# Display model: jet target drone on its launcher, 1/32 scale

## Who needs it and why
Aviation museums and training schools want a small, finished model of an MQM-74A-type target drone, ready to fire from its ground launcher. They stand it on open shelves, dust it themselves, and pay for and carry out their own repairs.

## What it shows
- The drone with its belly air duct and two take-off boosters.
- The three-footed launcher, with its rail, elevating strut and handwheel, release cradle and connector box.
- Sizes fixed by the subject, at scale: drone 113 mm long, 51 mm span, body 11.1 mm in diameter.
- Static display: nothing moves, nothing is powered.

## Targets
- **Volume:** 300 a year.
- **Shelf space:** at most 120 mm long, 65 mm wide and 80 mm high.
- **Mass:** at most 20 g.
- **Attitude:** nose up by 20 to 25°, the same on every copy, without measuring during assembly.
- **Stability:** stands loose on a shelf tilted 10° in any direction.
- **Dusting:** with the drone's body held, a 1 N touch at any wing or tail tip breaks nothing.
- **Detail:** panel lines can be made out from 30 cm.
- **Finish:** no assembly joint shows on the drone's round body.

## Repairs
- Damaged pieces can be ordered one at a time, with no minimum batch.
- The museum's own workshop fits them with hand tools and common workshop supplies.

## Cost
- Works cost of €45, finished and assembled.
- Any up-front spend must be recovered within the first year's sales at that cost.

## Open
Materials, processes, suppliers and the division into pieces are the designer's choice.

# The design

## What the brief means at this scale

The whole display weighs little more than a letter, so its own weight hardly loads anything. Three other things set the sizes: handling, print error and the visibility of detail.

- **Detail.** A 0.2 mm line seen from 300 mm spans 0.2/300 rad, or 2.3 arc minutes. The eye resolves about one. Panel lines on the drone are therefore 0.2 mm wide and 0.15 mm deep, or 0.1 mm deep on the thin wings and tailplanes.
- **Handling.** The load is 1 N at a wing or tail tip, with the body held.
- **Attitude.** 20 to 25° must come from the pieces themselves, with no measuring.
- **Spares.** Single pieces on order rule out anything that needs a batch.

## Choosing a process for 300 sets

| Option | Verdict |
|---|---|
| Injection moulding | At an assumed €3,000 a mould, 300 sets carry €10 for each different piece. Eleven pieces make €110, against a €45 target. |
| Filament printing | A usual 0.4 mm nozzle cannot form a 0.2 mm groove cleanly. |
| Resin printing | No tooling, fine grooves, single spares on order. Chosen. |

Everything is in one light-cured resin. I take 45 MPa as its breaking stress and allow 27 MPa. Most thin free-standing plates are 0.6 mm. Every peg, key and tenon has 0.1 mm a side for glue and a 0.3 mm lead-in.

## Where to divide the drone

| Option | Verdict |
|---|---|
| One print, 113 mm tall | Stood on end, it puts supports on the visible nose tip or tail. |
| Left and right halves | A seam runs through the back and belly details. |
| Nose and main body | Each has a flat 11.1 mm joint face to carry supports, hidden later. Chosen. |

A hidden key, 7.6 mm long and 5.8 mm across, joins the two. It has a flat on top, so the nose fits only one way up. With 0.1 mm of play in each socket, the key alone could leave a 0.2 mm step. The rims are therefore held flush in a vee while the glue sets, then filled and sanded. The nearest panel line lies 4 mm ahead and stays clear of the worst of the sanding.

Body and nose are solid. The set's volume is about 11.4 cm³, and at 1.15 g/cm³ that gives 13 g. Hollowing would save mass that the brief doesn't ask for, and would need drain holes.

The wings, fin and tailplanes are one with the body, which avoids glue joints at their roots:

- **Wing:** root section modulus about 2.8 mm³ × 27 MPa / 20.7 mm = 3.65 N at the tip.
- **Tailplane:** 0.88 mm³ × 27 MPa / 11.5 mm = about 2 N.
- **Fin:** weakest some 8 mm above the drone's axis, 0.43 mm³ × 27 MPa / 3.85 mm = about 3 N.

Trailing edges are 0.45 mm thick so that they print.

## A triangle that sets the elevation

A launcher printed in one piece would need supports inside the trestle and under the rail together, and one broken bar would scrap it all. A rail glued at an angle to the base would need a jig. I use three pieces whose pivots close a triangle:

- base, from rail hinge to strut foot: 49.4 mm
- rail, from hinge to strut head: 25.1 mm
- strut: 32.1 mm

The cosine rule gives 34.6° at the hinge. Subtracting the base line's 16.8° fall and adding 4.6° for the strut head's place below the rail axis leaves **22.4°** nose up. I estimate that 0.2 mm of error in each side moves this by 1.3°, still to be tested.

The rail's pivot seats open straight down at that angle. The rail can be lowered onto the base and strut together, and stands dry before thin glue is run in.

## Feet that keep it standing

The rear pads are 47 mm apart and the front pad is 46.5 mm ahead of them. I estimate the centre of mass 19 mm ahead of the rear pads and 43 mm up. It then lies 12.4 mm inside the line from a rear pad to the front one.

- Sideways: atan(12.4/43) = 16°
- Backward: atan(19/43) = 24°

No ballast is needed, although the nose reaches 23 mm beyond the front pad's centre.

## Holding the drone without a fight between supports

The drone rests on a pedestal behind the rail's hinge and in the cradle's two forks, 47.4 mm further forward. If both held it lengthwise, their print errors would add up and the drone might not drop in. So the pedestal's 1.2 mm peg alone places it. Each fork's notch leaves 0.4 mm before and behind the drone's side lug.

With the drone's centre of mass about 12 mm behind the nose joint, the forks would carry (48 − 12)/47.4, or three quarters, of its 10 g if it lay level, and somewhat less at 22.4°.

The cradle slides into the rail on two tenons 4.1 mm long. An error of 0.05 mm over 3.5 mm of mortise floor becomes 0.05 × 18.6/3.5 = 0.27 mm at the forks.

The boosters go on last and locate on raised pads on the body's sides. Their bottles dip 2° toward the tail. Level bottles would cut into the wing's underside.

## Pieces, material and build direction

| Piece | Material | Process and what it asks |
|---|---|---|
| Main body | resin | Printed joint face down, tail up; layers run round the skin |
| Nose | resin | Printed joint face down, tip up |
| Key | resin | Printed on end; unpainted |
| Left and right boosters | resin | Printed nozzle up; supports stay out of the bell |
| Base | resin | Printed standing; supports meet the undersides |
| Rail frame | resin | Printed flat; covers and pedestal face up |
| Strut | resin | Printed upright from its foot |
| Handwheel | resin | Printed shaft down; supports on the back of the rim |
| Cradle | resin | Printed on its front; tenons and notch floors stay free of supports |
| Connector box | resin | Printed on its back; detailed panel up |

Each visible piece gets one colour: sand for the drone, olive for most of the launcher, silver for boosters, cradle and box. Glue faces stay bare. Bought items are resin, cyanoacrylate, filler and paint. There are no screws, motors, bearings, cables or hoses.

## Assembly and repair

1. Glue key and nose to the body; fill, sand and paint the drone as one.
2. Stand the base on a flat plate. Drop the strut's foot over its pin and hold up its head.
3. Lower the rail onto base and strut, then glue the three pivots.
4. Push in the handwheel to its shoulder and the connector box by its two pegs.
5. Slide the cradle in dry. Lower the drone onto peg and forks, then glue both and the cradle.
6. Glue on the boosters, which cover the forks' upper ends.

For a repair, the workshop parts the glue line, cleans the seat and fits a new print. The seats locate it again.

## Check against the brief

| Target | Verdict |
|---|---|
| Scale sizes | Met: 113 mm long, 51.2 mm span, 11.1 mm body |
| 300 a year | Not shown: the process needs no tooling or minimum batch, but the hours to print, clean, paint and assemble 300 × 11 = 3,300 pieces must be worked out |
| 120 × 65 × 80 mm | Met: about 103 × 54.5 × 70 mm |
| 20 g | Met by estimate: 13 g |
| 20 to 25° nose up | Met at nominal size, 22.4°; spread to be tested |
| 10° tilt | Met by estimate: 16° at the worst edge |
| 1 N at wing and tail tips | Met by calculation: about 2 N at the weakest, the tailplane |
| Panel lines at 30 cm | To be tested under paint; the 0.2 mm lines span 2.3 arc minutes |
| No visible body joint | To be tested; depends on filling and sanding, which must work round the two side lugs right behind the joint |
| Single spares | Met: each piece prints alone |
| Fitted with hand tools | To be tested: old glue must be parted without damage |
| €45, spend recovered in a year | Not costed; tool-free printing, one resin and one colour a piece serve it. Before release, prints, painting and assembly must be priced, and any up-front spend divided by 300 |

Weak spots I accept, and one fit still open:

- The 0.7 mm stem of the handwheel's knob is good for only about 0.4 N sideways: 0.034 mm³ × 27 MPa / 2.5 mm. It keeps its scale look.
- A downward push of about 0.3 N on a wing tip tips the loose display over. Lift and hold it by the fuselage.
- Wings, fin and tailplanes take only about 2 to 4 N at their tips, far less than a hand's grip can give. A broken one means gluing it back or buying a whole main body and making the nose joint afresh.
- With errors at the cradle's shoulders added, the forks may use 0.47 mm of the 0.5 mm that notch and peg allow. Those errors are assumed, so this fit stays open: the spread from peg to notch must be measured on first prints, and notch and fork lengthened if it comes out larger.

design.py (build123d, millimetres) builds the pieces and their assembly, and ends with product, the parts list, where each made piece names the folder of its shop programs. Its other words: bodies: what moves as one, the first standing still; joins: how the copies of a body hold; order: each copy with the way it comes from, and how far; yearly: how many are made in a year; spec: the ratings, loads, sizes and flows of such a product. Part 1 of 2:

FILE: design.py
"""Jet target on its launcher: a 1/32 display model of eleven glued resin prints."""

import math
from functools import cache

from build123d import *


# ---- All pieces
GAP = 0.1  # glue line on each side of every peg, key, shaft and tenon: 0.2 in all, a push fit for prints
END_ROOM = 0.2  # beyond the tip of the key, the handwheel's shaft and the cradle's tenons, so that none bottoms before its joint is closed
LEAD_IN = 0.3  # chamfer on every peg, tenon, socket, pocket and cheek
PEG_D, PEG_L = 1.1, 1.1
WALL = 0.6  # free-standing plates, cheeks and ribs
EDGE_R, EDGE_BREAK = 0.2, 0.15
STEP = 0.1  # how far a feature is let into, or stands back from, the one that carries it
LINE_W, LINE_DEPTH, HATCH_R = 0.2, 0.15, 0.5  # panel lines
FASTENER_D, RIVET_PROUD = 0.45, 0.15
KNUCKLE_D, KNUCKLE_GAP = 0.5, 0.25  # piano hinges
BOLT_D, BOLT_H = 1.4, 0.4  # hexagon heads at the pivots, across corners
STUD_D, STUD_H = 0.6, 0.3  # small hexagon heads
THROUGH = 30  # reach of a cut that goes right through

# ---- Nose and key. The drone's x runs forward from the nose joint, y to its left, z up from its axis
BODY_R = 5.55
NOSE_PROFILE = ((0, BODY_R), (8, 5.35), (16.5, 5), (27, 4.15), (34, 3.2), (38, 2.4), (40.5, 1.65), (41.8, 1.05), (42.5, 0))  # x, radius
NOSE_SEAMS = (4, 34)
NOSE_FASTENER_X, NOSE_FASTENERS = 4.9, 8
NOSE_HATCH, NOSE_HATCH_AT, NOSE_LATCH_Z, NOSE_HINGE_L = (3.2, 2.7), (10.5, -1.9), -2.7, 2.2  # on the right
KEY_L, KEY_D, KEY_FLAT, KEY_TAPER = 7.6, 5.8, 1.5, 0.3  # round, with one flat on top, so that the nose fits one way up
SOCKET_DEPTH = KEY_L / 2 + END_ROOM

# ---- Main body: fuselage
FUSELAGE_PROFILE = ((0, BODY_R), (-9, BODY_R), (-17.5, 5.45), (-29.7, 4.85), (-40, 4), (-49, 3.1), (-54.5, 2.35), (-60, 1.6))  # x, radius
FUSELAGE_SEAMS = (-12.3, -54.1)
EXHAUST_D, EXHAUST_DEPTH = 2, 2
LUG_L, LUG_H, LUG_Y = 1.2, 1.2, 7.1  # launch lugs
PAD_X, PAD_L, PAD_H, PAD_Y = -12.1, 5.8, 1.4, 6.6  # pads that locate the boosters
DOOR_FRONT, DOOR_REAR, DOOR_KNUCKLES = (-17.2, 4.3), (-29.7, 3.4), 5  # parachute doors: x and y of each hinge's ends
DOOR_FRONT_X, DOOR_TIP_X = -16.5, -32.4
DOOR_FASTENERS = [(-33.1, 0), (-32.5, 22), (-31.2, 39), (-30.5, 56), (-30.5, 81), (-30.5, 105), (-30.5, 129)]  # x, degrees from the top
BACK_HATCH, BACK_HATCH_X, BACK_HATCH_PROUD, BACK_LATCH_Y = (3.1, 3), -38.9, 0.1, 0.7
BAIL_D, BAIL_BEND, BAIL_PATH = 0.8, 2.5, [(-9.8, 4.9), (-11.3, 6.2), (-15.4, 6.2), (-17.6, 4.8)]  # lifting bail: x, z
BAIL_FOOT, BAIL_FOOT_X = (2, 1.4), (-10.4, -16.8)  # oval doublers under its ends

# ---- Main body: belly duct and tail cone
DUCT_ROWS = [  # x, half width, top, widest at, bottom, fullness (2 is an ellipse)
    (-7.3, 1.9, -6.3, -7.5, -8.7, 3.8),
    (-9, 2.15, -5.95, -7.35, -8.85, 3.6),
    (-11, 2.3, -5.15, -7.1, -8.95, 3.3),
    (-14, 2.35, -4.2, -6.8, -9, 3.1),
    (-19, 2.35, -3.6, -6.5, -8.9, 2.9),
    (-28, 2.35, -3.1, -6.1, -8.65, 2.7),
    (-39, 2.45, -2.5, -5.6, -8.2, 2.4),
    (-48, 2.7, -1.9, -4.95, -7.75, 2.2),
    (-54, 2.7, -1.7, -4.5, -7.25, 2.1),
    (-60.5, 2.35, -1.65, -4.05, -6.45, 2),
]
DUCT_POINTS = 24
DUCT_SEAMS = (-13.3, -39, -48, -57)
INTAKE, INTAKE_R, INTAKE_DEPTH = (2.8, 1.4), 0.45, 2
SPLITTER, SPLITTER_AT = (9, 4, 2), (-13.3, -5.7)
DUCT_HINGE, DUCT_KNUCKLES = ((-13.5, -7.1), (-38.8, -5.9)), 14  # x and z of its ends, on the left
DUCT_HATCH, DUCT_HATCH_AT, DUCT_LATCH_L = (4.4, 1.8), (-23.8, -6.2), 1.7  # on the right
DUCT_RIVETS = [(-48.7, -4.5), (-48.7, -5.8), (-48.7, -6.8), (-57.8, -5)]  # x, z
ROOT_SEAM_AT, ROOT_SEAM_L = (-49, -5.2), 2
STRIP_ROWS = [(-40, 1.9, -3.2, 2.05, -3.8), (-48, 2.1, -2.3, 2.25, -3), (-54, 1.7, -1.6, 1.95, -2.75), (-59.9, 1.2, -0.95, 1.3, -2.4)]  # x, top y and z, bottom y and z
STRIP_SEAMS = (FUSELAGE_SEAMS[1], *DUCT_SEAMS[2:])  # the ring seams that run on across it
STRIP_RIVETS = (-40.7, -45.6, -47.3, -48.7, -52.1, -54.9, -56.4, -57.8)
FLARE_PANEL, FLARE_X, FLARE_PROUD = (7.8, 4.5), -43.25, 0.25
FLARE_D, FLARE_DEPTH, FLARE_PITCH, FLARES, FLARE_ANGLE = 0.8, 1, 1.25, 6, 36
BELLY_SEAT_Z, BELLY_SEAT_D, BELLY_PEG_D, BELLY_PEG_L = -7.65, 2.1, 1.2, 3.5  # the pedestal's peg bottoms in its socket
CONE_AT, CONE_TILT, CONE_NECK = (-60.2, 0, -4.05), 4, 1
CONE_PROFILE = ((0, 2.4), (2.6, 2.1), (5.2, 1.75), (7.5, 1.25), (9.5, 0.7), (10.3, 0))  # along it, radius
SHIELD_L, SHIELD_LAYERS = 7.2, [(3.9, 2.1, 0.15), (3.3, 1.6, 0.3)]  # heat shield under the exhaust, on its backing: front and rear width, height

# ---- Main body: flying surfaces, each by its root and tip: span, leading edge, chord, thickness
AEROFOIL = [(0, 0.95), (0.3, 1.4), (0.7, 0.85)]  # Bezier poles, as shares of chord and of half thickness
TRAILING_EDGE, HINGE_DEPTH = 0.45, 0.1  # blunt enough to print
WING = ((3.5, -8.7, 12.8, 1.6), (25, -10.5, 8.5, 1.2))
WING_Z, AILERON = 2.65, (-17.2, 16.9)  # hinge x, inner end
TIP_HOLES, TIP_HOLE_D, TIP_HOLE_DEPTH = (-11.4, -13.4, -16.3), 0.4, 0.3  # shallow, so that the tip keeps a wall
TIP_SEAM_START = 1.2  # behind the leading edge
BLISTER_AT, BLISTER_R = (-12.4, 23.9, -0.35), 0.45  # under each wing tip: x, y, and z from the chord
TAILPLANE = ((1.8, -49.4, 7.3, 1.2), (14.2, -52, 3.9, 0.8))
TAILPLANE_Z, DROOP, ELEVATOR = -3.4, 30, (-54.7, 4)
FIN = ((1.5, -47.6, 9.3, 1.3), (11.5, -56, 2.8, 0.7))

# ---- Booster: x and z as the drone's, y outward from the drone's side
BOTTLE_D, BOTTLE_L, BOTTLE_HEAD_R = 4.1, 19.1, 0.5
BOTTLE_AT, TOE_OUT, BOTTLE_DIP = (2.1, 2.65, 0.15), 6, 2
BANDS, BAND_W, BAND_D = (2.3, 10.6), 0.7, 4.6
NOZZLE_CANT = 5
NOZZLE_PROFILE = [(1.7, 0), (1.7, 0.45), (3, 1.5), (3, 2.05), (2.75, 2.05), (1, 0.9), (-0.5, 1.05), (-0.5, 0)]  # along it, radius
YOKE_FRONT, YOKE_REAR, YOKE_TAIL, YOKE_H, YOKE_Y, YOKE_R = 2.7, -3, -5.3, 5.3, 2.8, 0.9  # thrust frame round the bottle's head
YOKE_RIM, YOKE_WELL, YOKE_NECK = 0.45, 0.4, (1.5, 0.8)  # the neck narrows its tail: length, and depth on each side
BAR_FRONT, BAR_REAR, BAR_H, BAR_Y, BAR_SINK = -2.8, -15.8, 2.8, 1.7, 0.3  # mounting bar
BAR_PIN_AT, BAR_PIN_D, BAR_PIN_Z, BAR_EYE_D = (-16.5, 1.1), 0.6, (-2.3, 1.3), 1.2

# ---- Base: x forward from the rear pads, z up from the floor
HINGE_Z = 20.4  # the rail's hinge
FOOT_PIVOT = (47.3, 6.1)  # the strut's foot: x, z
FRONT_PAD_X, REAR_PAD_Y = 46.5, 23.5
TUBE_D, LEG_D, BRACE_D, TIE_D = 1.8, 1.7, 1.5, 1.4
DISH_PROFILE = [  # radius, z, rounding of that corner
    (0, 0, 0), (3.1, 0, 0.8), (3.75, 0.9, 0.6), (3.75, 1.6, 0.3), (3.15, 1.6, 0.2), (2.7, 0.9, 0), (2.3, 0.9, 0), (1.6, 1.85, 0),
    (1.85, 1.85, 0.2), (1.85, 2.45, 0.2), (0.8, 2.45, 0), (0.8, 3.7, 0), (0, 3.7, 0),
]
DISH_STUDS, DISH_STUD_R, DISH_STUD_Z = 4, 1.25, 2.45
POST_D, POST_Z = 2.2, (3.25, 8.1)
SILL_Z, TOP_TUBE_Z, TOP_TUBE_D, COLLAR_D = 5, 17.2, 1.9, 2.2
LEG_FOOT_Z, BRACE_Y = 5.8, (0.3, 8)
CHEEK_R = (1.2, 0.9)  # round the top tube and round the hinge
CHEEK_RIB = [(0, -0.6), (1.2, -0.6), (1.2, 0), (0.3, 2.3), (0, 2.3)]  # out from the cheek, up from the top tube
HINGE_PIN_D, HINGE_PIN_L, FOOT_PIN_D = 1.2, 0.8, 0.8
FLAT_T, FLAT_H, TAPER_L = 0.7, 1.6, 2.7  # flattened tube ends, and the cones that blend into them
UPPER_FLATS, LOWER_FLATS = (6.7, 2.6), (3, 2.6)
TIE_X = (14, 30.7)
KEEL_PIVOT_X, KEEL_LUG_R = 1.8, (0.85, 0.8)  # where the lower tube meets the sill
SHOE, SHOE_DROP, SHOE_TILT, FRONT_CHEEK_R = (2.6, 4, 0.7), 2.3, 14, (1, 0.9)  # plate under the front cheeks
SWIVEL_D, SWIVEL_L, SWIVEL_Z = 1.4, 2.6, 3.3  # bolted barrel between that plate and the front pad

# ---- Rail frame: x along it from its hinge, z square to it
RAIL_REAR, RAIL_FRONT, RAIL_Y, BAR_W, RAIL_H = -4.4, 37.6, 8.6, 1.8, 3.2
RAIL_INNER_Y = RAIL_Y - BAR_W
CROSS_BARS = (20.4, 29.7)
RAIL_SEAMS, RAIL_SEAM_W = (RAIL_REAR + BAR_W, CROSS_BARS[1] + BAR_W / 2), 0.1
HEAD_PIVOT = (25, -2)  # the strut's head: x, z
KEEL_T, KEEL_R = 1.5, 1.1
HINGE_FUNNEL, KEEL_FUNNEL = 1.2, 0.8  # length over which the seats of the hinge pins and the strut's pins widen
SPINE_W, SPINE_H = 5, 1.4
COVER, COVER_Y, COVER_PROUD, COVER_HOLE_D, COVER_KNUCKLES = (7.9, 5), 4.5, 0.2, 1.3, 6
PLUG_BRACKET, PLUG_D, PLUG_L, PLUG_STUD_Y = (1.8, 3.4, 1.3), 1, 0.4, 0.8
PLUG_PLATE_T, PLUG_SCREW_Y = 0.4, 1.1  # its face plate, and the screws beside the plug
LATCH_PROFILE = [(32.4, -1.4), (33.6, -1.4), (34.5, -2.6), (35, -2.6), (35, 0.6), (34.7, 0.9), (32.7, 0.9), (32.4, 0.6)]  # x, z
LATCH_W, LATCH_STUD, LATCH_FRONT = 1.7, (34.2, -0.5), max(x for x, _ in LATCH_PROFILE)
CRADLE_PIVOT_X, PIVOT_LUG_T, PIVOT_LUG_R, PIVOT_BOLT_D, PIVOT_RIB_L = 39.8, 0.7, 0.7, 0.9, 1.7
MORTISE_X, MORTISE_W = (35.4, 39.3), 1  # block inside each front lug: its floor runs the whole length, its roof to the bar's end
TENON_X, TENON_Z, TENON_H = LATCH_FRONT + END_ROOM, 0.3, 1.2  # the cradle's parallel tenons: tip, middle and height
PEDESTAL_X, PEDESTAL_PLATE, PEDESTAL_Z, PEDESTAL_STUD_PITCH = -7.5, 3.7, 2.9, 2.9
PEDESTAL_ARM, PEDESTAL_ARM_Y = [(-4, -1.3), (-4, 1.5), (-5.8, 3), (-9.1, 3), (-9, 1.4), (-8, -0.7), (-6.8, -1.3)], 0.9
COLUMN_FOOT, COLUMN_HEAD, COLUMN_R = (3.5, 1.5), (1.5, 1.4), 0.3
CHANNEL_W, CHANNEL_DEPTH, CHANNEL_DROP = 0.5, 0.25, 0.6  # between the column's two cheeks, front and back; it ends under the head
RELEASE_PIN_Z, RELEASE_PIN_D, RELEASE_PIN_L = 9, 0.9, 2.3
DRONE_AT = (40.5, 0, 18.6)  # the nose joint's centre

# ---- Strut: x from its foot pin to its head, z to its upper side
STRUT_L, STRUT_RISE = 32.1, 0.6  # its axis passes this far above the foot pin
STRUT_W, SLIDER_W, FOOT_BLOCK_L, SLEEVE_X = 2.5, 2, 3.2, 8.4
FOOT_RECESS_D, FOOT_RECESS_Z, FOOT_RECESS_DEPTH = 2, 0.3, 0.2
FOOT_SOLE = STRUT_RISE - STRUT_W / 2
FOOT_SLOT = (2, FLAT_T + 2 * GAP)  # length and width: the foot straddles the lower tube's flat end and swings clear of it
CLAMP_X, CLAMP_L, CLAMP_W, CLAMP_EARS, CLAMP_STUD_PITCH = 14.2, 3.7, 3.1, (3.3, 4.5), (2.6, 3.8)
REST_PROFILE, REST_T, REST_NOTCH, REST_NOTCH_D = [(16, 1.5), (16.8, 3.8), (15.2, 4.5), (12.4, 1.5)], 0.9, (16.05, 4.25), 1.2
CASE_X, CASE_W, CASE_LID_X, CASE_LID_L, CASE_LID_W, CASE_STUD_PITCH, CASE_STUD_H = 28.1, 3.7, 29.3, 1, 3.9, 3.2, 0.2
CASE_R, CASE_SEAM_X, CASE_SEAM_W = 0.7, 29.7, 0.1
CASE_L = 2.6  # leaves a wall behind the handwheel's socket
EYE_D, EYE_T, EYE_PIN_D, EYE_PIN_L = 2.2, 1.6, 1.4, 0.9

# ---- Handwheel: z along its shaft, outward from the gear case
WHEEL_D, RIM_D, WHEEL_Z = 6.7, 0.9, 7.7
SPOKES, SPOKE_W = 4, 0.8
HUB_D, HUB_L, HUB_NUT_D, SHAFT_D = 1.6, 1.4, 1.2, 1.4
SHAFT_SEAT = CASE_W - WALL - END_ROOM  # how deep the shaft is glued into the gear case
SHAFT_FLAT, SHAFT_FLAT_L = 0.35, 1.2  # the flat that clocks the knob, and whose shoulder stops the shaft: from the axis, and its length
KNOB_D, KNOB_STEM_D, KNOB_L = 1.1, 0.7, 2.4

# ---- Cradle: x forward from its pivot, z up its posts
CRADLE_X, CRADLE_TUBE_D, POST_Y, POST_TOP = 1.3, 1.3, 5.35, 14.7
CROSS_TUBE_D, RUNG_D, RUNG_Z = 1.25, 1.1, 11.1
HANGER_D, HANGER_Y, HANGER_Z = 1.2, 3.1, -5.8
WEB_X, WEB_Z, WEB_THROAT, WEB_SHOULDER_Z, WEB_KNEE, WEB_TIP = 1.9, 5.4, 6.3, 14.1, (2.9, 7.7), (5.85, 18)  # knee and tip: y, z
GUSSET = [(2.4, 0.55), (POST_Y, 0.55), (POST_Y, 3.6)]  # y, z
FORK_Y, FORK_T, FORK_R = 5.7, 0.85, 0.9
FORK_HEEL = [(0.3, 14.3), (2.3, 14.3)]  # its rounded lower corners: x, z
FORK_TINES = [(2.5, 16.4), (1.7, 18.6), (1.7, 20), (-1.5, 20), (-1.5, 17.8), (-0.2, 16.4)]
FORK_PLAY = 0.4  # before and behind each lug: the forks carry the drone, and the pedestal alone places it lengthwise
FORK_PAD_Z = 15.6  # from here up to the notch, each fork's inner face follows the fuselage and takes the glue
FORK_STRAP_W, FORK_STRAP = 0.8, [(FORK_Y, 11), (5.95, 11), (6.45, 12.1), (6.45, 14.6), (FORK_Y, 14.6)]  # down the post: y, z
PIVOT_BLOCK_H, PIVOT_BLOCK_T, PIVOT_BLOCK_FRONT, PIVOT_ROOT_L = 2, 0.9, 1.7, 1.4
LINK_T, LINK_TOP, LINK_R, LINK_PIN_D = 0.8, (1.05, -0.65), (0.85, 0.5), 0.7

# ---- Connector box: x along the rail, y up, z outward from the rail's side
BOX, BOX_R, BOX_X, BOX_Z, BOX_STANDOFF = (10, 6.8, 3.3), 0.4, 8.3, -0.2, 0.6
PANEL = (10.3, 7.1)
BOX_CASE_R, BOX_BACK_R = 1, 0.9
STRAP_X, STRAP_W, STRAP_PROUD, STRAP_R = 2.7, 1.2, 0.2, 1.1
BOX_SLOT = 0.4  # the front peg's socket is this much longer along the rail: the rear peg places the box, the front one only clocks it
GAUGE_AT, GAUGE_D, GAUGE_BORE, GAUGE_H, GAUGE_DEPTH = (2.05, 2), 2.3, 1.5, 0.45, 0.35
BUTTON_Y, BUTTON_D, BUTTON_H = -0.3, 1.1, 0.6
OUTLET_AT, OUTLET_NUT_D, OUTLET_NUT_H, OUTLET_D, OUTLET_H, OUTLET_BORE, OUTLET_DEPTH = (2.55, -2.1), 1.7, 0.6, 1.2, 1.1, 0.5, 0.4
GRAB_AT, GRAB_L, GRAB_D, GRAB_H, GRAB_BEND, GRAB_FOOT_D, GRAB_FOOT_H = (4, 0.3), 3.2, 0.6, 1, 0.5, 0.9, 0.3
LID, LID_Z, LID_DOMES, LID_DOME_R = (7.8, 0.4, 2), 1.9, (-3, -1.9), 0.35
LID_STUD_AT, LID_STUD_D, LID_STUD_H = (3.4, 2.4), 0.7, 0.4


# ---- The strut closes the triangle of base and rail, and so sets the elevation


def slope(x, z):
    return math.degrees(math.atan2(z, x))


def corner(a, b, opposite):
    """A triangle's angle between its sides a and b."""
    return math.degrees(math.acos((a * a + b * b - opposite * opposite) / (2 * a * b)))


HINGE = Vector(0, 0, HINGE_Z)
FOOT = Vector(FOOT_PIVOT[0], 0, FOOT_PIVOT[1])
KEEL_PIVOT = Vector(KEEL_PIVOT_X, 0, SILL_Z)
BASE_SIDE, RAIL_SIDE, STRUT_SIDE = (FOOT - HINGE).length, math.hypot(*HEAD_PIVOT), math.hypot(STRUT_L, STRUT_RISE)
BASE_FALL, LOWER_TUBE_RISE = slope(FOOT.X, HINGE.Z - FOOT.Z), slope(FOOT.X - KEEL_PIVOT.X, FOOT.Z - KEEL_PIVOT.Z)
ELEVATION = corner(BASE_SIDE, RAIL_SIDE, STRUT_SIDE) - BASE_FALL - slope(*HEAD_PIVOT)
STRUT_ANGLE = corner(BASE_SIDE, STRUT_SIDE, RAIL_SIDE) + BASE_FALL - slope(STRUT_L, STRUT_RISE)

RAIL = Pos(HINGE) * Rot(0, -ELEVATION, 0)
STRUT = Pos(FOOT) * Rot(0, STRUT_ANGLE, 0) * Rot(0, 0, 180)
DRONE = RAIL * Pos(DRONE_AT)
WHEEL_SEAT = Pos(CASE_X, CASE_W / 2, STRUT_RISE) * Rot(-90, 0, 0)  # on the strut

SIDES = (1, -1)
UP = (Align.CENTER, Align.CENTER, Align.MIN)
INWARD = (Align.CENTER, Align.MAX, Align.CENTER)


# ---- Shared features


def between(rows, x):
    """The row of a table at x."""
    for a, b in zip(rows, rows[1:]):
        if min(a[0], b[0]) <= x <= max(a[0], b[0]):
            return [p + (q - p) * (x - a[0]) / (b[0] - a[0]) for p, q in zip(a, b)]
    raise ValueError(f"{x} lies outside the table")


def side_plane(y):
    """A sketch plane at y with x and z as its axes; its normal points to -y."""
    return Plane.XZ.offset(-y)


def square_to(at, way):
    return Plane(origin=at, z_dir=way)


def rod(a, b, d):
    a, b = Vector(a), Vector(b)
    return Solid.make_cylinder(d / 2, (b - a).length, square_to(a, b - a))


def cross_rod(x, y, z, d):
    """A rod across the middle plane, from -y to y."""
    return rod((x, -y, z), (x, y, z), d)


def hex_head(at, way, d=STUD_D, h=STUD_H):
    with BuildPart() as head:
        with BuildSketch(square_to(at, way)):
            RegularPolygon(d / 2, 6)
        extrude(amount=h)
    return head.part


def peg(at, way, d=PEG_D, length=PEG_L, edge=LEAD_IN):
    with BuildPart() as pin:
        with Locations(square_to(at, way)):
            Cylinder(d / 2, length, align=UP)
        chamfer(pin.faces().sort_by(Axis(at, way))[-1].edges(), edge)
    return pin.part


def boss(at, way, d, length):
    """A round stub that enters nothing: its edge is only broken."""
    return peg(at, way, d, length, EDGE_BREAK)


def socket(at, way, d=PEG_D, depth=PEG_L + GAP):
    """The hole for a peg, with its lead-in and room for glue."""
    r = d / 2 + GAP
    with BuildPart() as hole:
        with Locations(square_to(at, way)):
            Cylinder(r, depth, align=UP)
            Cone(r + LEAD_IN, r, LEAD_IN, align=UP)
    return hole.part


def slotted_socket(plane, travel):
    """A peg's socket along the plane's normal, drawn out by travel along its x, with its lead-in and room for glue."""
    with BuildPart() as slot:
        with BuildSketch(plane):
            SlotCenterToCenter(travel, PEG_D + 2 * GAP)
        extrude(amount=PEG_L + GAP)
        with BuildSketch(plane):
            SlotCenterToCenter(travel, PEG_D + 2 * (GAP + LEAD_IN))
        extrude(amount=LEAD_IN, taper=45)
    return slot.part


def pocket_mouth(plane, length, width):
    """The lead-in of an oblong pocket that runs along the plane's normal."""
    with BuildPart() as mouth:
        with BuildSketch(plane) as rim:
            Rectangle(length + 2 * LEAD_IN, width + 2 * LEAD_IN)
        extrude(amount=LEAD_IN, taper=45)
        extrude(rim.sketch, amount=-WALL)
    return mouth.part


def open_slot(d, angle, funnel, widen=LEAD_IN):
    """A seat that bears on a pin of diameter d at the origin, and widens toward angle, over the length funnel, to lead the pin in."""
    r, length = d / 2 + GAP, RAIL_H + d
    with BuildSketch() as slot:
        with BuildLine(Rot(0, 0, angle) * Pos(GAP, 0)):
            ThreePointArc((0, r), (-r, 0), (0, -r))
            Polyline((0, -r), (funnel, -r - widen), (length, -r - widen), (length, r + widen), (funnel, r + widen), (0, r))
        make_face()
    return slot.sketch


def cheek(outline, y, thickness):
    """One side of a clevis: its inner face lies at y and has a lead-in all round; a positive thickness goes toward +y."""
    with BuildPart() as plate:
        with BuildSketch(side_plane(y)):
            add(outline)
        extrude(amount=-thickness)
        chamfer(plate.faces().sort_by(Axis.Y)[0 if thickness > 0 else -1].edges(), LEAD_IN)
    return plate.part


def tapered_lug(a, b, radii):
    """Two circles and the straight flanks between them."""
    a, b, (ra, rb) = Vector(a), Vector(b), radii
    along = (b - a).normalized()
    flanks = [along.rotate(Axis.Z, s * math.degrees(math.acos((ra - rb) / (b - a).length))) for s in SIDES]
    with BuildSketch() as lug:
        with BuildLine():
            ThreePointArc(a + flanks[0] * ra, a - along * ra, a + flanks[1] * ra)
            ThreePointArc(b + flanks[0] * rb, b + along * rb, b + flanks[1] * rb)
            for flank in flanks:
                Line(a + flank * ra, b + flank * rb)
        make_face()
    return lug.sketch


def hatch_line(size):
    with BuildSketch() as line:
        RectangleRounded(size[0] + LINE_W, size[1] + LINE_W, HATCH_R + LINE_W)
        RectangleRounded(size[0] - LINE_W, size[1] - LINE_W, HATCH_R, mode=Mode.SUBTRACT)
    return line.sketch


def piano_hinge(a, b, count, onto_skin=lambda *point: point):
    """Knuckles from a to b; onto_skin lays a point of that line on the skin."""
    ends = [Vector(onto_skin(*(p + (q - p) * k / count for p, q in zip(a, b)))) for k in range(count + 1)]
    return [rod(p, q - (q - p).normalized() * KNUCKLE_GAP, KNUCKLE_D) for p, q in zip(ends, ends[1:])]


def radial(x, degrees):
    """A fastener's hole, square to the drone's axis, so many degrees from the top."""
    return rod((x, 0, 0), Vector(x, 0, 2 * BODY_R).rotate(Axis.X, degrees), FASTENER_D)


def across_skin(profile, x, offset):
    """The other coordinate of a point just under a round skin."""
    return math.sqrt((between(profile, x)[1] - STEP) ** 2 - offset**2)


@cache
def spindle(profile, grow=0.0):
    """A smooth body of revolution about x; a last radius of 0 gives it a round tip."""
    points = [(x, -r - grow) if r else (x + grow, 0) for x, r in profile]
    with BuildPart() as turned:
        with BuildSketch(Plane.XZ):
            with BuildLine():
                if points[-1][1]:
                    Spline(points)
                    Polyline(points[-1], (points[-1][0], 0), (0, 0), points[0])
                else:
                    Spline(points, tangents=(Vector(points[1]) - Vector(points[0]), (0, 1)))
                    Polyline(points[-1], (0, 0), points[0])
            make_face()
        revolve(axis=Axis.X)
    return turned.part


def key_taper(x):
    return -KEY_TAPER * abs(x) / (KEY_L / 2)


def key_shape(rows):
    """A round plug along x with a flat on top; each row gives x and how far it stands out from the key's middle section."""
    first, last = rows[0][0], rows[-1][0]
    with BuildPart() as plug:
        with BuildSketch(Plane.XZ):
            Polygon((first, 0), *[(x, KEY_D / 2 + grow) for x, grow in rows], (last, 0), align=None)
        revolve(axis=Axis.X)
        with BuildSketch(Plane.XZ):
            Polygon((first, KEY_D), *[(x, KEY_FLAT + grow) for x, grow in rows], (last, KEY_D), align=None)
        extrude(amount=KEY_D, both=True, mode=Mode.SUBTRACT)
    return plug.part


def key_socket(way):
    """Half of the key's room, with its lead-in; it is deeper than the key reaches, to take the glue."""
    return key_shape([(0, GAP + LEAD_IN), *[(way * x, GAP + key_taper(x)) for x in (LEAD_IN, SOCKET_DEPTH)]])


# ---- The drone


def make_nose():
    hinge_z = NOSE_HATCH_AT[1] + NOSE_HATCH[1] / 2
    with BuildPart() as nose:
        add(spindle(NOSE_PROFILE))
        with BuildPart(mode=Mode.SUBTRACT):  # panel lines, fasteners and hatch
            with Locations(*[(x, 0, 0) for x in NOSE_SEAMS]):
                Box(LINE_W, THROUGH, THROUGH)
            add([radial(NOSE_FASTENER_X, k * 360 / NOSE_FASTENERS) for k in range(NOSE_FASTENERS)])
            with BuildSketch(Plane.XZ):
                with Locations(NOSE_HATCH_AT):
                    add(hatch_line(NOSE_HATCH))
            extrude(amount=THROUGH)
            add(spindle(NOSE_PROFILE, -LINE_DEPTH), mode=Mode.SUBTRACT)
        ends = [NOSE_HATCH_AT[0] + s * NOSE_HINGE_L / 2 for s in SIDES]  # the hatch's hinge
        add(rod(*[(x, -across_skin(NOSE_PROFILE, x, hinge_z), hinge_z) for x in ends], KNUCKLE_D))
        latch = Vector(NOSE_HATCH_AT[0], -across_skin(NOSE_PROFILE, NOSE_HATCH_AT[0], NOSE_LATCH_Z), NOSE_LATCH_Z)
        add(rod(latch, latch + Vector(0, latch.Y, latch.Z).normalized() * (STEP + RIVET_PROUD), FASTENER_D))
        add(key_socket(1), mode=Mode.SUBTRACT)
    return nose.part


def make_key():
    with BuildPart() as key:
        add(key_shape([(x, key_taper(x)) for x in (-KEY_L / 2, 0, KEY_L / 2)]))
        ends = key.faces().sort_by(Axis.X)
        chamfer(ends[0].edges() + ends[-1].edges(), LEAD_IN)
    return key.part


def door_outline(grow):
    (x0, y0), (x1, y1) = DOOR_FRONT, DOOR_REAR
    with BuildSketch() as doors:
        with BuildLine():
            ThreePointArc((x0 + grow, y0 + grow), (DOOR_FRONT_X + grow, 0), (x0 + grow, -y0 - grow))
            Bezier((x1, y1 + grow), (2 * (DOOR_TIP_X - grow) - x1, 0), (x1, -y1 - grow))
            for s in SIDES:
                Line((x0 + grow, s * (y0 + grow)), (x1, s * (y1 + grow)))
        make_face()
    return doors.sketch


def fuselage():
    end_x = FUSELAGE_PROFILE[-1][0]
    with BuildPart() as shell:
        add(spindle(FUSELAGE_PROFILE))
        add(key_socket(-1), mode=Mode.SUBTRACT)
        with BuildPart():  # the back hatch stands proud of the skin
            with BuildSketch():
                with Locations((BACK_HATCH_X, 0)):
                    RectangleRounded(*BACK_HATCH, HATCH_R + LINE_W / 2)
            extrude(amount=THROUGH)
            add(spindle(FUSELAGE_PROFILE, BACK_HATCH_PROUD), mode=Mode.INTERSECT)
        add(rod((end_x, 0, 0), (end_x + EXHAUST_DEPTH, 0, 0), EXHAUST_D), mode=Mode.SUBTRACT)
        with BuildPart(mode=Mode.SUBTRACT):  # panel lines, parachute doors, back hatch and fasteners
            with Locations(*[(x, 0, 0) for x in FUSELAGE_SEAMS]):
                Box(LINE_W, THROUGH, THROUGH)
            with Locations((DOOR_REAR[0], 0, across_skin(FUSELAGE_PROFILE, *DOOR_REAR))):
                Box(LINE_W, THROUGH, THROUGH, align=(Align.CENTER, Align.CENTER, Align.MAX))
            with BuildSketch():
                add(door_outline(LINE_W / 2))
                add(door_outline(-LINE_W / 2), mode=Mode.SUBTRACT)
                with Locations(((DOOR_FRONT_X + DOOR_TIP_X) / 2, 0)):
                    Rectangle(DOOR_FRONT_X - DOOR_TIP_X, LINE_W)
                with Locations((BACK_HATCH_X, 0)):
                    add(hatch_line(BACK_HATCH))
                with Locations((BACK_HATCH_X, BACK_LATCH_Y)):
                    Circle(FASTENER_D / 2)
            extrude(amount=THROUGH)
            add([radial(x, turn) for x, angle in DOOR_FASTENERS for turn in sorted({angle, -angle})])
            add(spindle(FUSELAGE_PROFILE, -LINE_DEPTH), mode=Mode.SUBTRACT)
        for s in SIDES:
            add(piano_hinge(DOOR_FRONT, DOOR_REAR, DOOR_KNUCKLES, lambda x, y: (x, s * y, across_skin(FUSELAGE_PROFILE, x, y))))
        with BuildPart():  # the lifting bail and its feet
            with BuildSketch():
                with Locations(*[(x, 0) for x in BAIL_FOOT_X]):
                    Ellipse(BAIL_FOOT[0] / 2, BAIL_FOOT[1] / 2)
            extrude(amount=THROUGH)
            add(spindle(FUSELAGE_PROFILE, BACK_HATCH_PROUD), mode=Mode.INTERSECT)
        with BuildLine(Plane.XZ) as bail:
            FilletPolyline(BAIL_PATH, radius=BAIL_BEND)
        with BuildSketch(Plane(origin=bail.wire() @ 0, x_dir=(0, 1, 0), z_dir=bail.wire() % 0)):
            Circle(BAIL_D / 2)
        sweep(path=bail.wire())
    return shell.part


@cache
def duct_skin(grow=0.0):
    with BuildPart() as skin:
        for x, half, top, mid, bottom, fullness in DUCT_ROWS:
            points = []
            for k in range(DUCT_POINTS):
                across, up = math.sin(math.tau * k / DUCT_POINTS), math.cos(math.tau * k / DUCT_POINTS)
                reach = (abs(across) ** fullness + abs(up) ** fullness) ** (-1 / fullness)
                points.append(((half + grow) * reach * across, mid + ((top - mid if up > 0 else mid - bottom) + grow) * reach * up))
            with BuildSketch(Plane.YZ.offset(x)):
                with BuildLine():
                    Spline(points, periodic=True)
                make_face()
        loft()
    return skin.part


def duct_y(x, z):
    """Half the duct's width at x and z."""
    _, half, _, mid, bottom, fullness = between(DUCT_ROWS, x)
    return half * (1 - abs((mid - z) / (mid - bottom)) ** fullness) ** (1 / fullness)


def flare_hole(index, side):
    x, _, _, mid, bottom, _ = between(DUCT_ROWS, FLARE_X + (index - (FLARES - 1) / 2) * FLARE_PITCH)
    centre, way = Vector(x, 0, mid), Vector(0, 0, -1).rotate(Axis.X, side * FLARE_ANGLE)
    return rod(centre + way * (mid - bottom - FLARE_DEPTH), centre + way * BODY_R, FLARE_D)


def tail_cone():
    """Along +x from its joint, with the heat shield on top."""
    with BuildPart() as cone:
        add(spindle(CONE_PROFILE))
        for front, rear, proud in SHIELD_LAYERS:
            with BuildPart():
                with BuildSketch():
                    Polygon((LINE_W, -front / 2), (SHIELD_L, -rear / 2), (SHIELD_L, rear / 2), (LINE_W, front / 2), align=None)
                extrude(amount=THROUGH)
                add(spindle(CONE_PROFILE, proud), mode=Mode.INTERSECT)
        add(rod((-CONE_NECK, 0, 0), (0, 0, 0), 2 * (CONE_PROFILE[0][1] - LINE_W)))
    return cone.part


def belly_duct():
    cone_place = Pos(CONE_AT) * Rot(0, CONE_TILT, 0) * Rot(0, 0, 180)
    mouth_x, _, _, mouth_z, _, _ = DUCT_ROWS[0]
    seat = Vector(PEDESTAL_X - DRONE_AT[0], 0, BELLY_SEAT_Z)
    with BuildPart() as duct:
        add(duct_skin())
        with BuildSketch(Plane.YZ.offset(mouth_x)):  # intake
            with Locations((0, mouth_z)):
                RectangleRounded(*INTAKE, INTAKE_R)
        extrude(amount=-INTAKE_DEPTH, mode=Mode.SUBTRACT)
        fillet(duct.faces().sort_by(Axis.X)[-1].outer_wire().edges(), EDGE_R)
        split(bisect_by=Plane(cone_place * Plane.YZ.offset(-LINE_W).location), keep=Keep.BOTTOM)
        with BuildPart(mode=Mode.SUBTRACT):  # panel lines and hatch
            with Locations(*[(x, 0, 0) for x in DUCT_SEAMS]):
                Box(LINE_W, THROUGH, THROUGH)
            with Locations((ROOT_SEAM_AT[0], 0, ROOT_SEAM_AT[1])):
                Box(ROOT_SEAM_L, THROUGH, LINE_W)
            with BuildSketch(Plane.XZ):
                with Locations(DUCT_HATCH_AT):
                    add(hatch_line(DUCT_HATCH))
                    with Locations(((DUCT_LATCH_L - DUCT_HATCH[0]) / 2, 0)):
                        Rectangle(DUCT_LATCH_L, LINE_W)
            extrude(amount=THROUGH)
            add(duct_skin(-LINE_DEPTH), mode=Mode.SUBTRACT)
        add(piano_hinge(*DUCT_HINGE, DUCT_KNUCKLES, lambda x, z: (x, duct_y(x, z) - STEP, z)))
        add([cross_rod(x, duct_y(x, z) + RIVET_PROUD, z, FASTENER_D) for x, z in DUCT_RIVETS])
        with BuildPart():  # flare panel
            with BuildSketch(Plane.XY.offset(between(DUCT_ROWS, FLARE_X)[3])):
                with Locations((FLARE_X, 0)):
                    RectangleRounded(*FLARE_PANEL, HATCH_R)
            extrude(amount=-THROUGH)
            add(duct_skin(FLARE_PROUD), mode=Mode.INTERSECT)
        add([flare_hole(k, s) for k in range(FLARES) for s in SIDES], mode=Mode.SUBTRACT)
        add(rod(seat, seat - (0, 0, BODY_R), BELLY_SEAT_D), mode=Mode.SUBTRACT)
        add(socket(seat, (0, 0, 1), BELLY_PEG_D, BELLY_PEG_L), mode=Mode.SUBTRACT)
        with Locations(cone_place):
            add(tail_cone())
    return duct.part


def strip_skin(shave=0.0):
    with BuildPart() as skin:
        for x, top_y, top_z, low_y, low_z in STRIP_ROWS:
            with BuildSketch(Plane.YZ.offset(x)):
                Polygon((shave - low_y, low_z), (low_y - shave, low_z), (top_y - shave, top_z), (shave - top_y, top_z), align=None)
        loft()
    return skin.part


def joining_strip():
    """The riveted strip in the crease between fuselage and duct."""
    with BuildPart() as strip:
        add(strip_skin())
        with Locations(*[(x, 0, 0) for x in STRIP_SEAMS]):
            Box(LINE_W, THROUGH, THROUGH, mode=Mode.SUBTRACT)
        add(strip_skin(LINE_DEPTH))
        for x, top_y, top_z, low_y, low_z in (between(STRIP_ROWS, x) for x in STRIP_RIVETS):
            add(cross_rod(x, (top_y + low_y) / 2 + RIVET_PROUD, (top_z + low_z) / 2, FASTENER_D))
    return strip.part


def aerofoil(row, shave=0.0):
    """The upper half of a symmetric section with a blunt trailing edge."""
    span, front, chord, thick = row
    poles = [(front - shave, 0), *((front - shave - chord * along, (thick / 2 - shave) * high) for along, high in AEROFOIL), (front - chord, TRAILING_EDGE / 2 - shave)]
    with BuildSketch(side_plane(span)) as section:
        with BuildLine():
            Bezier(*poles)
            Polyline(poles[-1], (front - chord, 0), poles[0])
        make_face()
    return section.sketch


def flying_surface(rows, control=None):
    """A tapered surface along +y with a round tip; control outlines an aileron or elevator, and the seam of the tip."""
    tip_span, tip_front = rows[1][:2]
    with BuildPart() as surface:
        loft([aerofoil(row) for row in rows], ruled=True)
        if control:
            hinge_x, inner = control
            length = tip_span - LINE_W - inner
            with BuildPart(mode=Mode.SUBTRACT):
                with BuildSketch():
                    with Locations((hinge_x, inner + length / 2)):
                        Rectangle(THROUGH, length, align=(Align.MAX, Align.CENTER))
                        with Locations((-LINE_W, 0)):
                            Rectangle(THROUGH, length - 2 * LINE_W, align=(Align.MAX, Align.CENTER), mode=Mode.SUBTRACT)
                    with Locations((hinge_x, inner + length)):
                        Rectangle(tip_front - TIP_SEAM_START - hinge_x, LINE_W, align=(Align.MIN, Align.MAX))
                extrude(amount=THROUGH)
                loft([aerofoil(row, HINGE_DEPTH) for row in rows], ruled=True, mode=Mode.SUBTRACT)
        revolve(aerofoil(rows[1]), Axis((0, tip_span, 0), (-1, 0, 0)), 90)
        mirror(about=Plane.XY)
    return surface.part


def make_main_body():
    tip_y = WING[1][0] + WING[1][3] / 2
    with BuildPart() as left_side:  # wing, tailplane, launch lug and booster pad
        with Locations((0, 0, WING_Z)):
            add(flying_surface(WING, AILERON))
            with Locations(BLISTER_AT):
                Sphere(BLISTER_R)
        add([rod((x, tip_y - TIP_HOLE_DEPTH, WING_Z), (x, THROUGH, WING_Z), TIP_HOLE_D) for x in TIP_HOLES], mode=Mode.SUBTRACT)
        with Locations(Pos(0, 0, TAILPLANE_Z) * Rot(-DROOP, 0, 0)):
            add(flying_surface(TAILPLANE, ELEVATOR))
        with BuildSketch():
            with Locations((-LUG_L / 2, LUG_Y)):
                SlotOverall(LUG_Y / 2, LUG_L, rotation=90, align=(Align.MAX, Align.CENTER))
        extrude(amount=LUG_H / 2, both=True)
        with Locations((PAD_X, PAD_Y, 0)):
            Box(PAD_L, PAD_Y / 2, PAD_H, align=INWARD)
        chamfer(left_side.faces(Select.LAST).sort_by(Axis.Y)[-1].edges(), LEAD_IN)
    with BuildPart() as body:
        add(left_side.part)
        mirror(about=Plane.XZ)
        with Locations(Rot(90, 0, 0)):
            add(flying_surface(FIN))
        with BuildSketch(Plane.XY.offset(SPLITTER_AT[1])):  # splitter above the intake
            with Locations((SPLITTER_AT[0], 0)):
                Ellipse(SPLITTER[0] / 2, SPLITTER[1] / 2)
        extrude(amount=SPLITTER[2] / 2, both=True)
        add(joining_strip())
        add(fuselage())
        add(belly_duct())
    return body.part


def bottle():
    """The rocket motor along +x from its head, its nozzle canted toward -y."""
    with BuildPart() as motor:
        add(rod((0, 0, 0), (BOTTLE_L, 0, 0), BOTTLE_D))
        fillet(motor.faces().sort_by(Axis.X)[0].edges(), BOTTLE_HEAD_R)
        fillet(motor.faces().sort_by(Axis.X)[-1].edges(), EDGE_R)
        with BuildSketch():
            with Locations(*[(x, BAND_D / 2) for x in BANDS]):
                RectangleRounded(BAND_W, BAND_W, EDGE_R, align=(Align.CENTER, Align.MAX))
        revolve(axis=Axis.X)
        throat = Plane(Pos(BOTTLE_L, 0, 0) * Rot(0, 0, -NOZZLE_CANT))
        with BuildSketch(throat):
            Polygon(NOZZLE_PROFILE, align=None)
        revolve(axis=Axis(throat.origin, throat.x_dir))
    return motor.part


def make_left_booster():
    fork_face = FORK_Y + FORK_T + GAP - BODY_R
    with BuildPart() as booster:
        with BuildSketch(side_plane(0)):  # thrust frame
            with Locations((YOKE_FRONT, BOTTLE_AT[2])):
                RectangleRounded(THROUGH, YOKE_H, YOKE_R, align=(Align.MAX, Align.CENTER))
            for s in SIDES:
                with Locations((YOKE_TAIL, BOTTLE_AT[2] + s * YOKE_H / 2)):
                    Polygon((0, 0), (YOKE_NECK[0], 0), (0, -s * YOKE_NECK[1]), align=None, mode=Mode.SUBTRACT)
        extrude(amount=-THROUGH)
        with BuildSketch():
            Polygon((YOKE_FRONT, fork_face), (YOKE_FRONT, YOKE_Y), (YOKE_REAR, YOKE_Y), (YOKE_TAIL, fork_face + WALL), (YOKE_TAIL, fork_face), align=None)
        extrude(amount=YOKE_H, both=True, mode=Mode.INTERSECT)
        with BuildSketch(side_plane(YOKE_Y - YOKE_WELL)):
            with Locations((YOKE_FRONT - YOKE_RIM, BOTTLE_AT[2])):
                RectangleRounded(THROUGH, YOKE_H - 2 * YOKE_RIM, YOKE_R - YOKE_RIM, align=(Align.MAX, Align.CENTER))
        extrude(amount=-YOKE_Y, mode=Mode.SUBTRACT)
        with BuildSketch():  # mounting bar, with the release pin at its tail
            Polygon((BAR_REAR, -BAR_SINK), (BAR_FRONT, -BAR_SINK), (BAR_FRONT, BAR_Y), (BAR_REAR, BAR_Y), align=None)
            with Locations((BAR_PIN_AT[0] + BAR_EYE_D / 2, BAR_PIN_AT[1])):
                SlotCenterToCenter(BAR_EYE_D, BAR_EYE_D)
        extrude(amount=BAR_H / 2, both=True)
        add(rod((*BAR_PIN_AT, BAR_PIN_Z[0]), (*BAR_PIN_AT, BAR_PIN_Z[1]), BAR_PIN_D))
        with Locations(Pos(BOTTLE_AT) * Rot(0, -BOTTLE_DIP, 0) * Rot(0, 0, 180 - TOE_OUT)):
            add(bottle())
        add(rod((THROUGH, -BODY_R, 0), (-THROUGH, -BODY_R, 0), 2 * (BODY_R + GAP)), mode=Mode.SUBTRACT)  # the bar hugs the fuselage
        with Locations((BAR_FRONT, fork_face, 0)):  # room for the cradle's fork
            Box(THROUGH, THROUGH, THROUGH, align=(Align.MIN, Align.MAX, Align.CENTER), mode=Mode.SUBTRACT)
        pockets = ((PAD_X, PAD_L, PAD_H, GAP, PAD_Y), (-LUG_L / 2, LUG_L, LUG_H, fork_face, LUG_Y + GAP))  # for pad and lug
        for x, length, height, mouth_y, y in pockets:
            with Locations((x, y - BODY_R, 0)):
                Box(length + 2 * GAP, BODY_R, height + 2 * GAP, align=INWARD, mode=Mode.SUBTRACT)
            mouth = Plane(origin=(x, mouth_y, 0), x_dir=(1, 0, 0), z_dir=(0, 1, 0))
            add(pocket_mouth(mouth, length + 2 * GAP, height + 2 * GAP), mode=Mode.SUBTRACT)
    return booster.part


def make_right_booster():
    with BuildPart() as booster:
        mirror(make_left_booster(), Plane.XZ)
    return booster.part


# ---- The launcher


def dish():
    """A foot: dished pad, bolted flange and stem."""
    with BuildPart() as pad:
        with BuildSketch(Plane.XZ) as profile:
            Polygon([(r, z) for r, z, _ in DISH_PROFILE], align=None)
            for r, z, rounding in DISH_PROFILE:
                if rounding:
                    fillet(profile.vertices().sort_by_distance((r, z))[0], rounding)
        revolve(axis=Axis.Z)
        with PolarLocations(DISH_STUD_R, DISH_STUDS, 180 / DISH_STUDS):
            add(hex_head((0, 0, DISH_STUD_Z), (0, 0, 1)))
    return pad.part


def flattened_tube(a, b, flats):
    """A tube from pivot a to pivot b, pressed flat and rounded at both ends."""
    length, along = (b - a).length, (b - a).normalized()
    start, end, tip = flats[0], length - flats[1], (FLAT_T - STEP) / 2
    with BuildPart() as tube:
        with BuildSketch():
            Polygon((start, 0), (end, 0), (end, tip), (end - TAPER_L, TUBE_D / 2), (start + TAPER_L, TUBE_D / 2), (start, tip), align=None)
        revolve(axis=Axis.X)
        with BuildSketch(Plane.XZ):
            with Locations((length / 2, 0)):
                SlotCenterToCenter(length, FLAT_H)
        extrude(amount=FLAT_T / 2, both=True)
    return tube.part.moved(Plane(origin=a, x_dir=along, z_dir=along.cross(Vector(0, 1, 0))).location)

def make_base():
    inner_y, outer_y, front_y = RAIL_INNER_Y - GAP, RAIL_Y + GAP, STRUT_W / 2 + GAP  # the cheeks' faces
    outside_y = outer_y + WALL
    top_end = HINGE + (0, inner_y - WALL - FLAT_T / 2 + STEP, 0)
    low_end = FOOT + (0, front_y + WALL + FLAT_T / 2 - STEP, 0)
    shoe = Plane(Pos(FOOT) * Rot(0, SHOE_TILT, 0) * Pos(0, 0, -SHOE_DROP))
    with BuildPart() as left_side:
        with Locations((0, REAR_PAD_Y, 0)):  # rear foot, post, leg and brace
            add(dish())
        add(boss((0, REAR_PAD_Y, POST_Z[0]), (0, 0, 1), POST_D, POST_Z[1] - POST_Z[0]))
        add(rod((0, REAR_PAD_Y, LEG_FOOT_Z), (0, outside_y, TOP_TUBE_Z), LEG_D))
        add(rod((0, BRACE_Y[0], SILL_Z), (0, BRACE_Y[1], TOP_TUBE_Z), BRACE_D))
        for y, thickness in ((inner_y, -WALL), (outer_y, WALL)):  # the hinge: two cheeks, collar, stub pin, rib and bolt
            add(cheek(tapered_lug((0, TOP_TUBE_Z), (0, HINGE_Z), CHEEK_R), y, thickness))
        add(rod((0, inner_y - LEAD_IN, TOP_TUBE_Z), (0, outer_y + LEAD_IN, TOP_TUBE_Z), COLLAR_D))
        add(peg((0, outer_y, HINGE_Z), (0, -1, 0), HINGE_PIN_D, HINGE_PIN_L))
        with BuildSketch(Plane.YZ):
            with Locations((outside_y, TOP_TUBE_Z)):
                Polygon(CHEEK_RIB, align=None)
        extrude(amount=WALL / 2, both=True)
        add(hex_head((0, outside_y, HINGE_Z), (0, 1, 0), BOLT_D, BOLT_H))
        add(flattened_tube(top_end, low_end, UPPER_FLATS))  # upper tube, bolted at both ends
        add(hex_head(top_end, (0, -1, 0), BOLT_D, FLAT_T / 2 + BOLT_H))
        add(hex_head(low_end, (0, 1, 0), BOLT_D, FLAT_T / 2 + BOLT_H))
        with BuildPart():  # front cheek, standing on the shoe
            add(cheek(tapered_lug((shoe.origin.X, shoe.origin.Z), FOOT_PIVOT, FRONT_CHEEK_R), front_y, WALL))
            split(bisect_by=shoe)
        with BuildSketch(side_plane(FLAT_T / 2)):  # lug for the lower tube
            add(tapered_lug((0, SILL_Z), (KEEL_PIVOT_X, SILL_Z), KEEL_LUG_R))
        extrude(amount=-WALL)
        add(hex_head(KEEL_PIVOT + (0, FLAT_T / 2 + WALL, 0), (0, 1, 0), BOLT_D, BOLT_H))
    with BuildPart() as base:
        add(left_side.part)
        mirror(about=Plane.XZ)
        add(cross_rod(0, REAR_PAD_Y, SILL_Z, TUBE_D))
        add(cross_rod(0, outside_y + BOLT_H, TOP_TUBE_Z, TOP_TUBE_D))
        add([cross_rod(*(top_end + (low_end - top_end) * (x / FOOT.X)), TIE_D) for x in TIE_X])
        add(flattened_tube(KEEL_PIVOT, FOOT, LOWER_FLATS))
        add(cross_rod(FOOT.X, front_y, FOOT.Z, FOOT_PIN_D))
        with Locations(shoe):
            Box(*SHOE)
        with Locations((FRONT_PAD_X, 0, 0)):
            add(dish())
        add(cross_rod(FRONT_PAD_X, SWIVEL_L / 2, SWIVEL_Z, SWIVEL_D))
        add([hex_head((FRONT_PAD_X, s * SWIVEL_L / 2, SWIVEL_Z), (0, s, 0)) for s in SIDES])
    return base.part


def pedestal():
    """The ribbed column that carries the drone's belly; z as the rail's."""
    foot_z, top_z = PEDESTAL_Z + WALL, DRONE_AT[2] + BELLY_SEAT_Z
    with BuildPart() as column:
        with BuildSketch(Plane.XY.offset(PEDESTAL_Z)):
            RectangleRounded(PEDESTAL_PLATE, PEDESTAL_PLATE, COLUMN_R)
        extrude(amount=WALL)
        with GridLocations(PEDESTAL_STUD_PITCH, PEDESTAL_STUD_PITCH, 2, 2):
            add(hex_head((0, 0, PEDESTAL_Z - STUD_H), (0, 0, 1), h=WALL + 2 * STUD_H))
        for z, size in ((foot_z, COLUMN_FOOT), (top_z, COLUMN_HEAD)):
            with BuildSketch(Plane.XY.offset(z)):
                RectangleRounded(*size, COLUMN_R)
        loft()
        with BuildSketch(Plane.XZ):  # channels
            foot, head = COLUMN_FOOT[0] / 2 - CHANNEL_DEPTH, COLUMN_HEAD[0] / 2 - CHANNEL_DEPTH
            Polygon((foot, foot_z), (THROUGH, foot_z), (THROUGH, top_z - CHANNEL_DROP), (head, top_z - CHANNEL_DROP), align=None)
            mirror(about=Plane.YZ)
        extrude(amount=CHANNEL_W / 2, both=True, mode=Mode.SUBTRACT)
        with BuildSketch(Plane.YZ):  # side ribs
            rib_top = COLUMN_HEAD[1] / 2 + STEP
            Polygon((-PEDESTAL_PLATE / 2, foot_z), (PEDESTAL_PLATE / 2, foot_z), (rib_top, RELEASE_PIN_Z), (-rib_top, RELEASE_PIN_Z), align=None)
        extrude(amount=WALL / 2, both=True)
        add(cross_rod(0, RELEASE_PIN_L / 2, RELEASE_PIN_Z, RELEASE_PIN_D))
        add(peg((0, 0, top_z), (0, 0, 1), BELLY_PEG_D, BELLY_PEG_L))
    return column.part


def make_rail_frame():
    top, bay_x, bay_l = RAIL_H / 2, sum(CROSS_BARS) / 2, CROSS_BARS[1] - CROSS_BARS[0]
    plumb = -90 - ELEVATION  # the pins' seats open straight down
    lug_y, keel_y = RAIL_INNER_Y + PIVOT_LUG_T, EYE_T / 2 + GAP
    lug = tapered_lug((RAIL_FRONT - MORTISE_W / 2, 0), (CRADLE_PIVOT_X, 0), (top - STEP, PIVOT_LUG_R))
    mortise_rear, ledge_end = MORTISE_X
    floor_z, roof_z = TENON_Z - TENON_H / 2 - GAP, TENON_Z + TENON_H / 2 + GAP
    keel_outline = [(CROSS_BARS[0], -top), (HEAD_PIVOT[0], HEAD_PIVOT[1] - KEEL_R), (CROSS_BARS[1], -top), (CROSS_BARS[1], 0), (CROSS_BARS[0], 0)]
    with BuildPart() as left_side:
        with Locations((RAIL_REAR, RAIL_Y, 0)):  # side bar and its seams
            Box(RAIL_FRONT - RAIL_REAR, BAR_W, RAIL_H, align=(Align.MIN, Align.MAX, Align.CENTER))
        with Locations(*[(x, RAIL_Y, 0) for x in RAIL_SEAMS]):
            Box(RAIL_SEAM_W, 2 * RAIL_SEAM_W, THROUGH, mode=Mode.SUBTRACT)
        with Locations(*[(x + s * BAR_W / 2, RAIL_Y, top) for x in CROSS_BARS for s in SIDES]):
            Box(RAIL_SEAM_W, BAR_W, 2 * RAIL_SEAM_W, align=INWARD, mode=Mode.SUBTRACT)
        with BuildSketch(side_plane(RAIL_Y)):  # blind seat for the hinge pin
            add(open_slot(HINGE_PIN_D, plumb, HINGE_FUNNEL))
        extrude(amount=HINGE_PIN_L, mode=Mode.SUBTRACT)
        add(cheek(lug, RAIL_INNER_Y, PIVOT_LUG_T))  # front lug with its rib and bolt
        with BuildSketch():
            Polygon((RAIL_FRONT, RAIL_Y), (RAIL_FRONT, lug_y), (RAIL_FRONT + PIVOT_RIB_L, lug_y), align=None)
        extrude(amount=WALL / 2, both=True)
        add(hex_head((CRADLE_PIVOT_X, lug_y, 0), (0, 1, 0), PIVOT_BOLT_D))
        with BuildSketch(side_plane(RAIL_INNER_Y + LEAD_IN)):  # mortise for the cradle's tenon, with a lead-in on floor and roof
            add(lug)
            with Locations((mortise_rear, 0)):
                Rectangle(ledge_end - mortise_rear, RAIL_H, align=(Align.MIN, Align.CENTER), mode=Mode.INTERSECT)
                Rectangle(RAIL_FRONT - mortise_rear, RAIL_H, align=(Align.MIN, Align.CENTER))
                Rectangle(ledge_end - mortise_rear, PIVOT_BLOCK_H, align=(Align.MIN, Align.CENTER))  # its end stops the cradle's shoulder
            floor = [(TENON_X, floor_z), (ledge_end - LEAD_IN, floor_z), (ledge_end, floor_z - LEAD_IN), (ledge_end, top), (RAIL_FRONT, top)]
            roof = [(RAIL_FRONT, roof_z + LEAD_IN), (RAIL_FRONT - LEAD_IN, roof_z), (TENON_X, roof_z)]
            Polygon(floor + roof, align=None, mode=Mode.SUBTRACT)
        extrude(amount=MORTISE_W + LEAD_IN)
        with BuildSketch(side_plane(RAIL_INNER_Y)):  # latch
            Polygon(LATCH_PROFILE, align=None)
        extrude(amount=LATCH_W)
        add(hex_head((LATCH_STUD[0], RAIL_INNER_Y - LATCH_W, LATCH_STUD[1]), (0, -1, 0)))
        with Locations((bay_x, COVER_Y, top + COVER_PROUD - WALL / 2)):  # hinged cover
            Box(*COVER, WALL)
            Cylinder(COVER_HOLE_D / 2, WALL, mode=Mode.SUBTRACT)
        add(piano_hinge(*[(bay_x + (s * COVER[0] - KNUCKLE_GAP) / 2, COVER_Y - COVER[1] / 2, top + COVER_PROUD - STEP) for s in SIDES], COVER_KNUCKLES))
        with BuildPart() as keel:  # one cheek of the strut's clevis, with a lead-in along its lower edges
            with BuildSketch(side_plane(keel_y)):
                Polygon(keel_outline, align=None)
            extrude(amount=-KEEL_T)
            chamfer(keel.faces().sort_by(Axis.Y)[0].edges().sort_by(Axis.Z)[:2], LEAD_IN)
        with BuildSketch(side_plane(keel_y)):  # seat for the strut's pin
            with Locations(HEAD_PIVOT):
                add(open_slot(EYE_PIN_D, plumb, KEEL_FUNNEL))
        extrude(amount=-EYE_PIN_L, mode=Mode.SUBTRACT)
        add(hex_head((HEAD_PIVOT[0], keel_y + KEEL_T, HEAD_PIVOT[1]), (0, 1, 0), PIVOT_BOLT_D))
        with BuildSketch(side_plane(PEDESTAL_ARM_Y)):
            Polygon(PEDESTAL_ARM, align=None)
        extrude(amount=WALL / 2, both=True)
    with BuildPart() as rail:
        add(left_side.part)
        mirror(about=Plane.XZ)
        with Locations(*[(x, 0, 0) for x in (RAIL_REAR + BAR_W / 2, *CROSS_BARS)]):
            Box(BAR_W, 2 * RAIL_INNER_Y, RAIL_H)
        with Locations((bay_x, 0, 0)):  # spine between the covers
            Box(bay_l, SPINE_W, SPINE_H, align=UP)
        with BuildSketch(Plane.XZ):  # web between the keel's cheeks, with a bed for the strut's eye
            with Locations((0, LEAD_IN)):
                Polygon(keel_outline, align=None)
            with Locations(HEAD_PIVOT):
                add([open_slot(EYE_D, angle, KEEL_FUNNEL, widen) for angle, widen in ((plumb, LEAD_IN), (-STRUT_ANGLE - ELEVATION, 0))], mode=Mode.SUBTRACT)
        extrude(amount=keel_y, both=True)
        with Locations((CROSS_BARS[0] - (BAR_W + PLUG_BRACKET[0]) / 2, 0, 0)):  # umbilical bracket
            Box(*PLUG_BRACKET, align=UP)
            add([hex_head((0, s * PLUG_STUD_Y, PLUG_BRACKET[2]), (0, 0, 1)) for s in SIDES])
            add(boss((-PLUG_BRACKET[0] / 2, 0, PLUG_BRACKET[2] / 2), (-1, 0, 0), PLUG_D, PLUG_L))
            add([hex_head((-PLUG_BRACKET[0] / 2, s * PLUG_SCREW_Y, PLUG_BRACKET[2] / 2), (-1, 0, 0)) for s in SIDES])
            with Locations((PLUG_PLATE_T - PLUG_BRACKET[0] / 2, 0, PLUG_BRACKET[2])):
                Box(RAIL_SEAM_W, PLUG_BRACKET[1], 2 * RAIL_SEAM_W, mode=Mode.SUBTRACT)
        with Locations((PEDESTAL_X, 0, 0)):
            add(pedestal())
        add(socket((BOX_X - STRAP_X, -RAIL_Y, 0), (0, 1, 0)), mode=Mode.SUBTRACT)  # hole and slot for the connector box
        add(slotted_socket(Plane(origin=(BOX_X + STRAP_X, -RAIL_Y, 0), x_dir=(1, 0, 0), z_dir=(0, 1, 0)), BOX_SLOT), mode=Mode.SUBTRACT)
    return rail.part
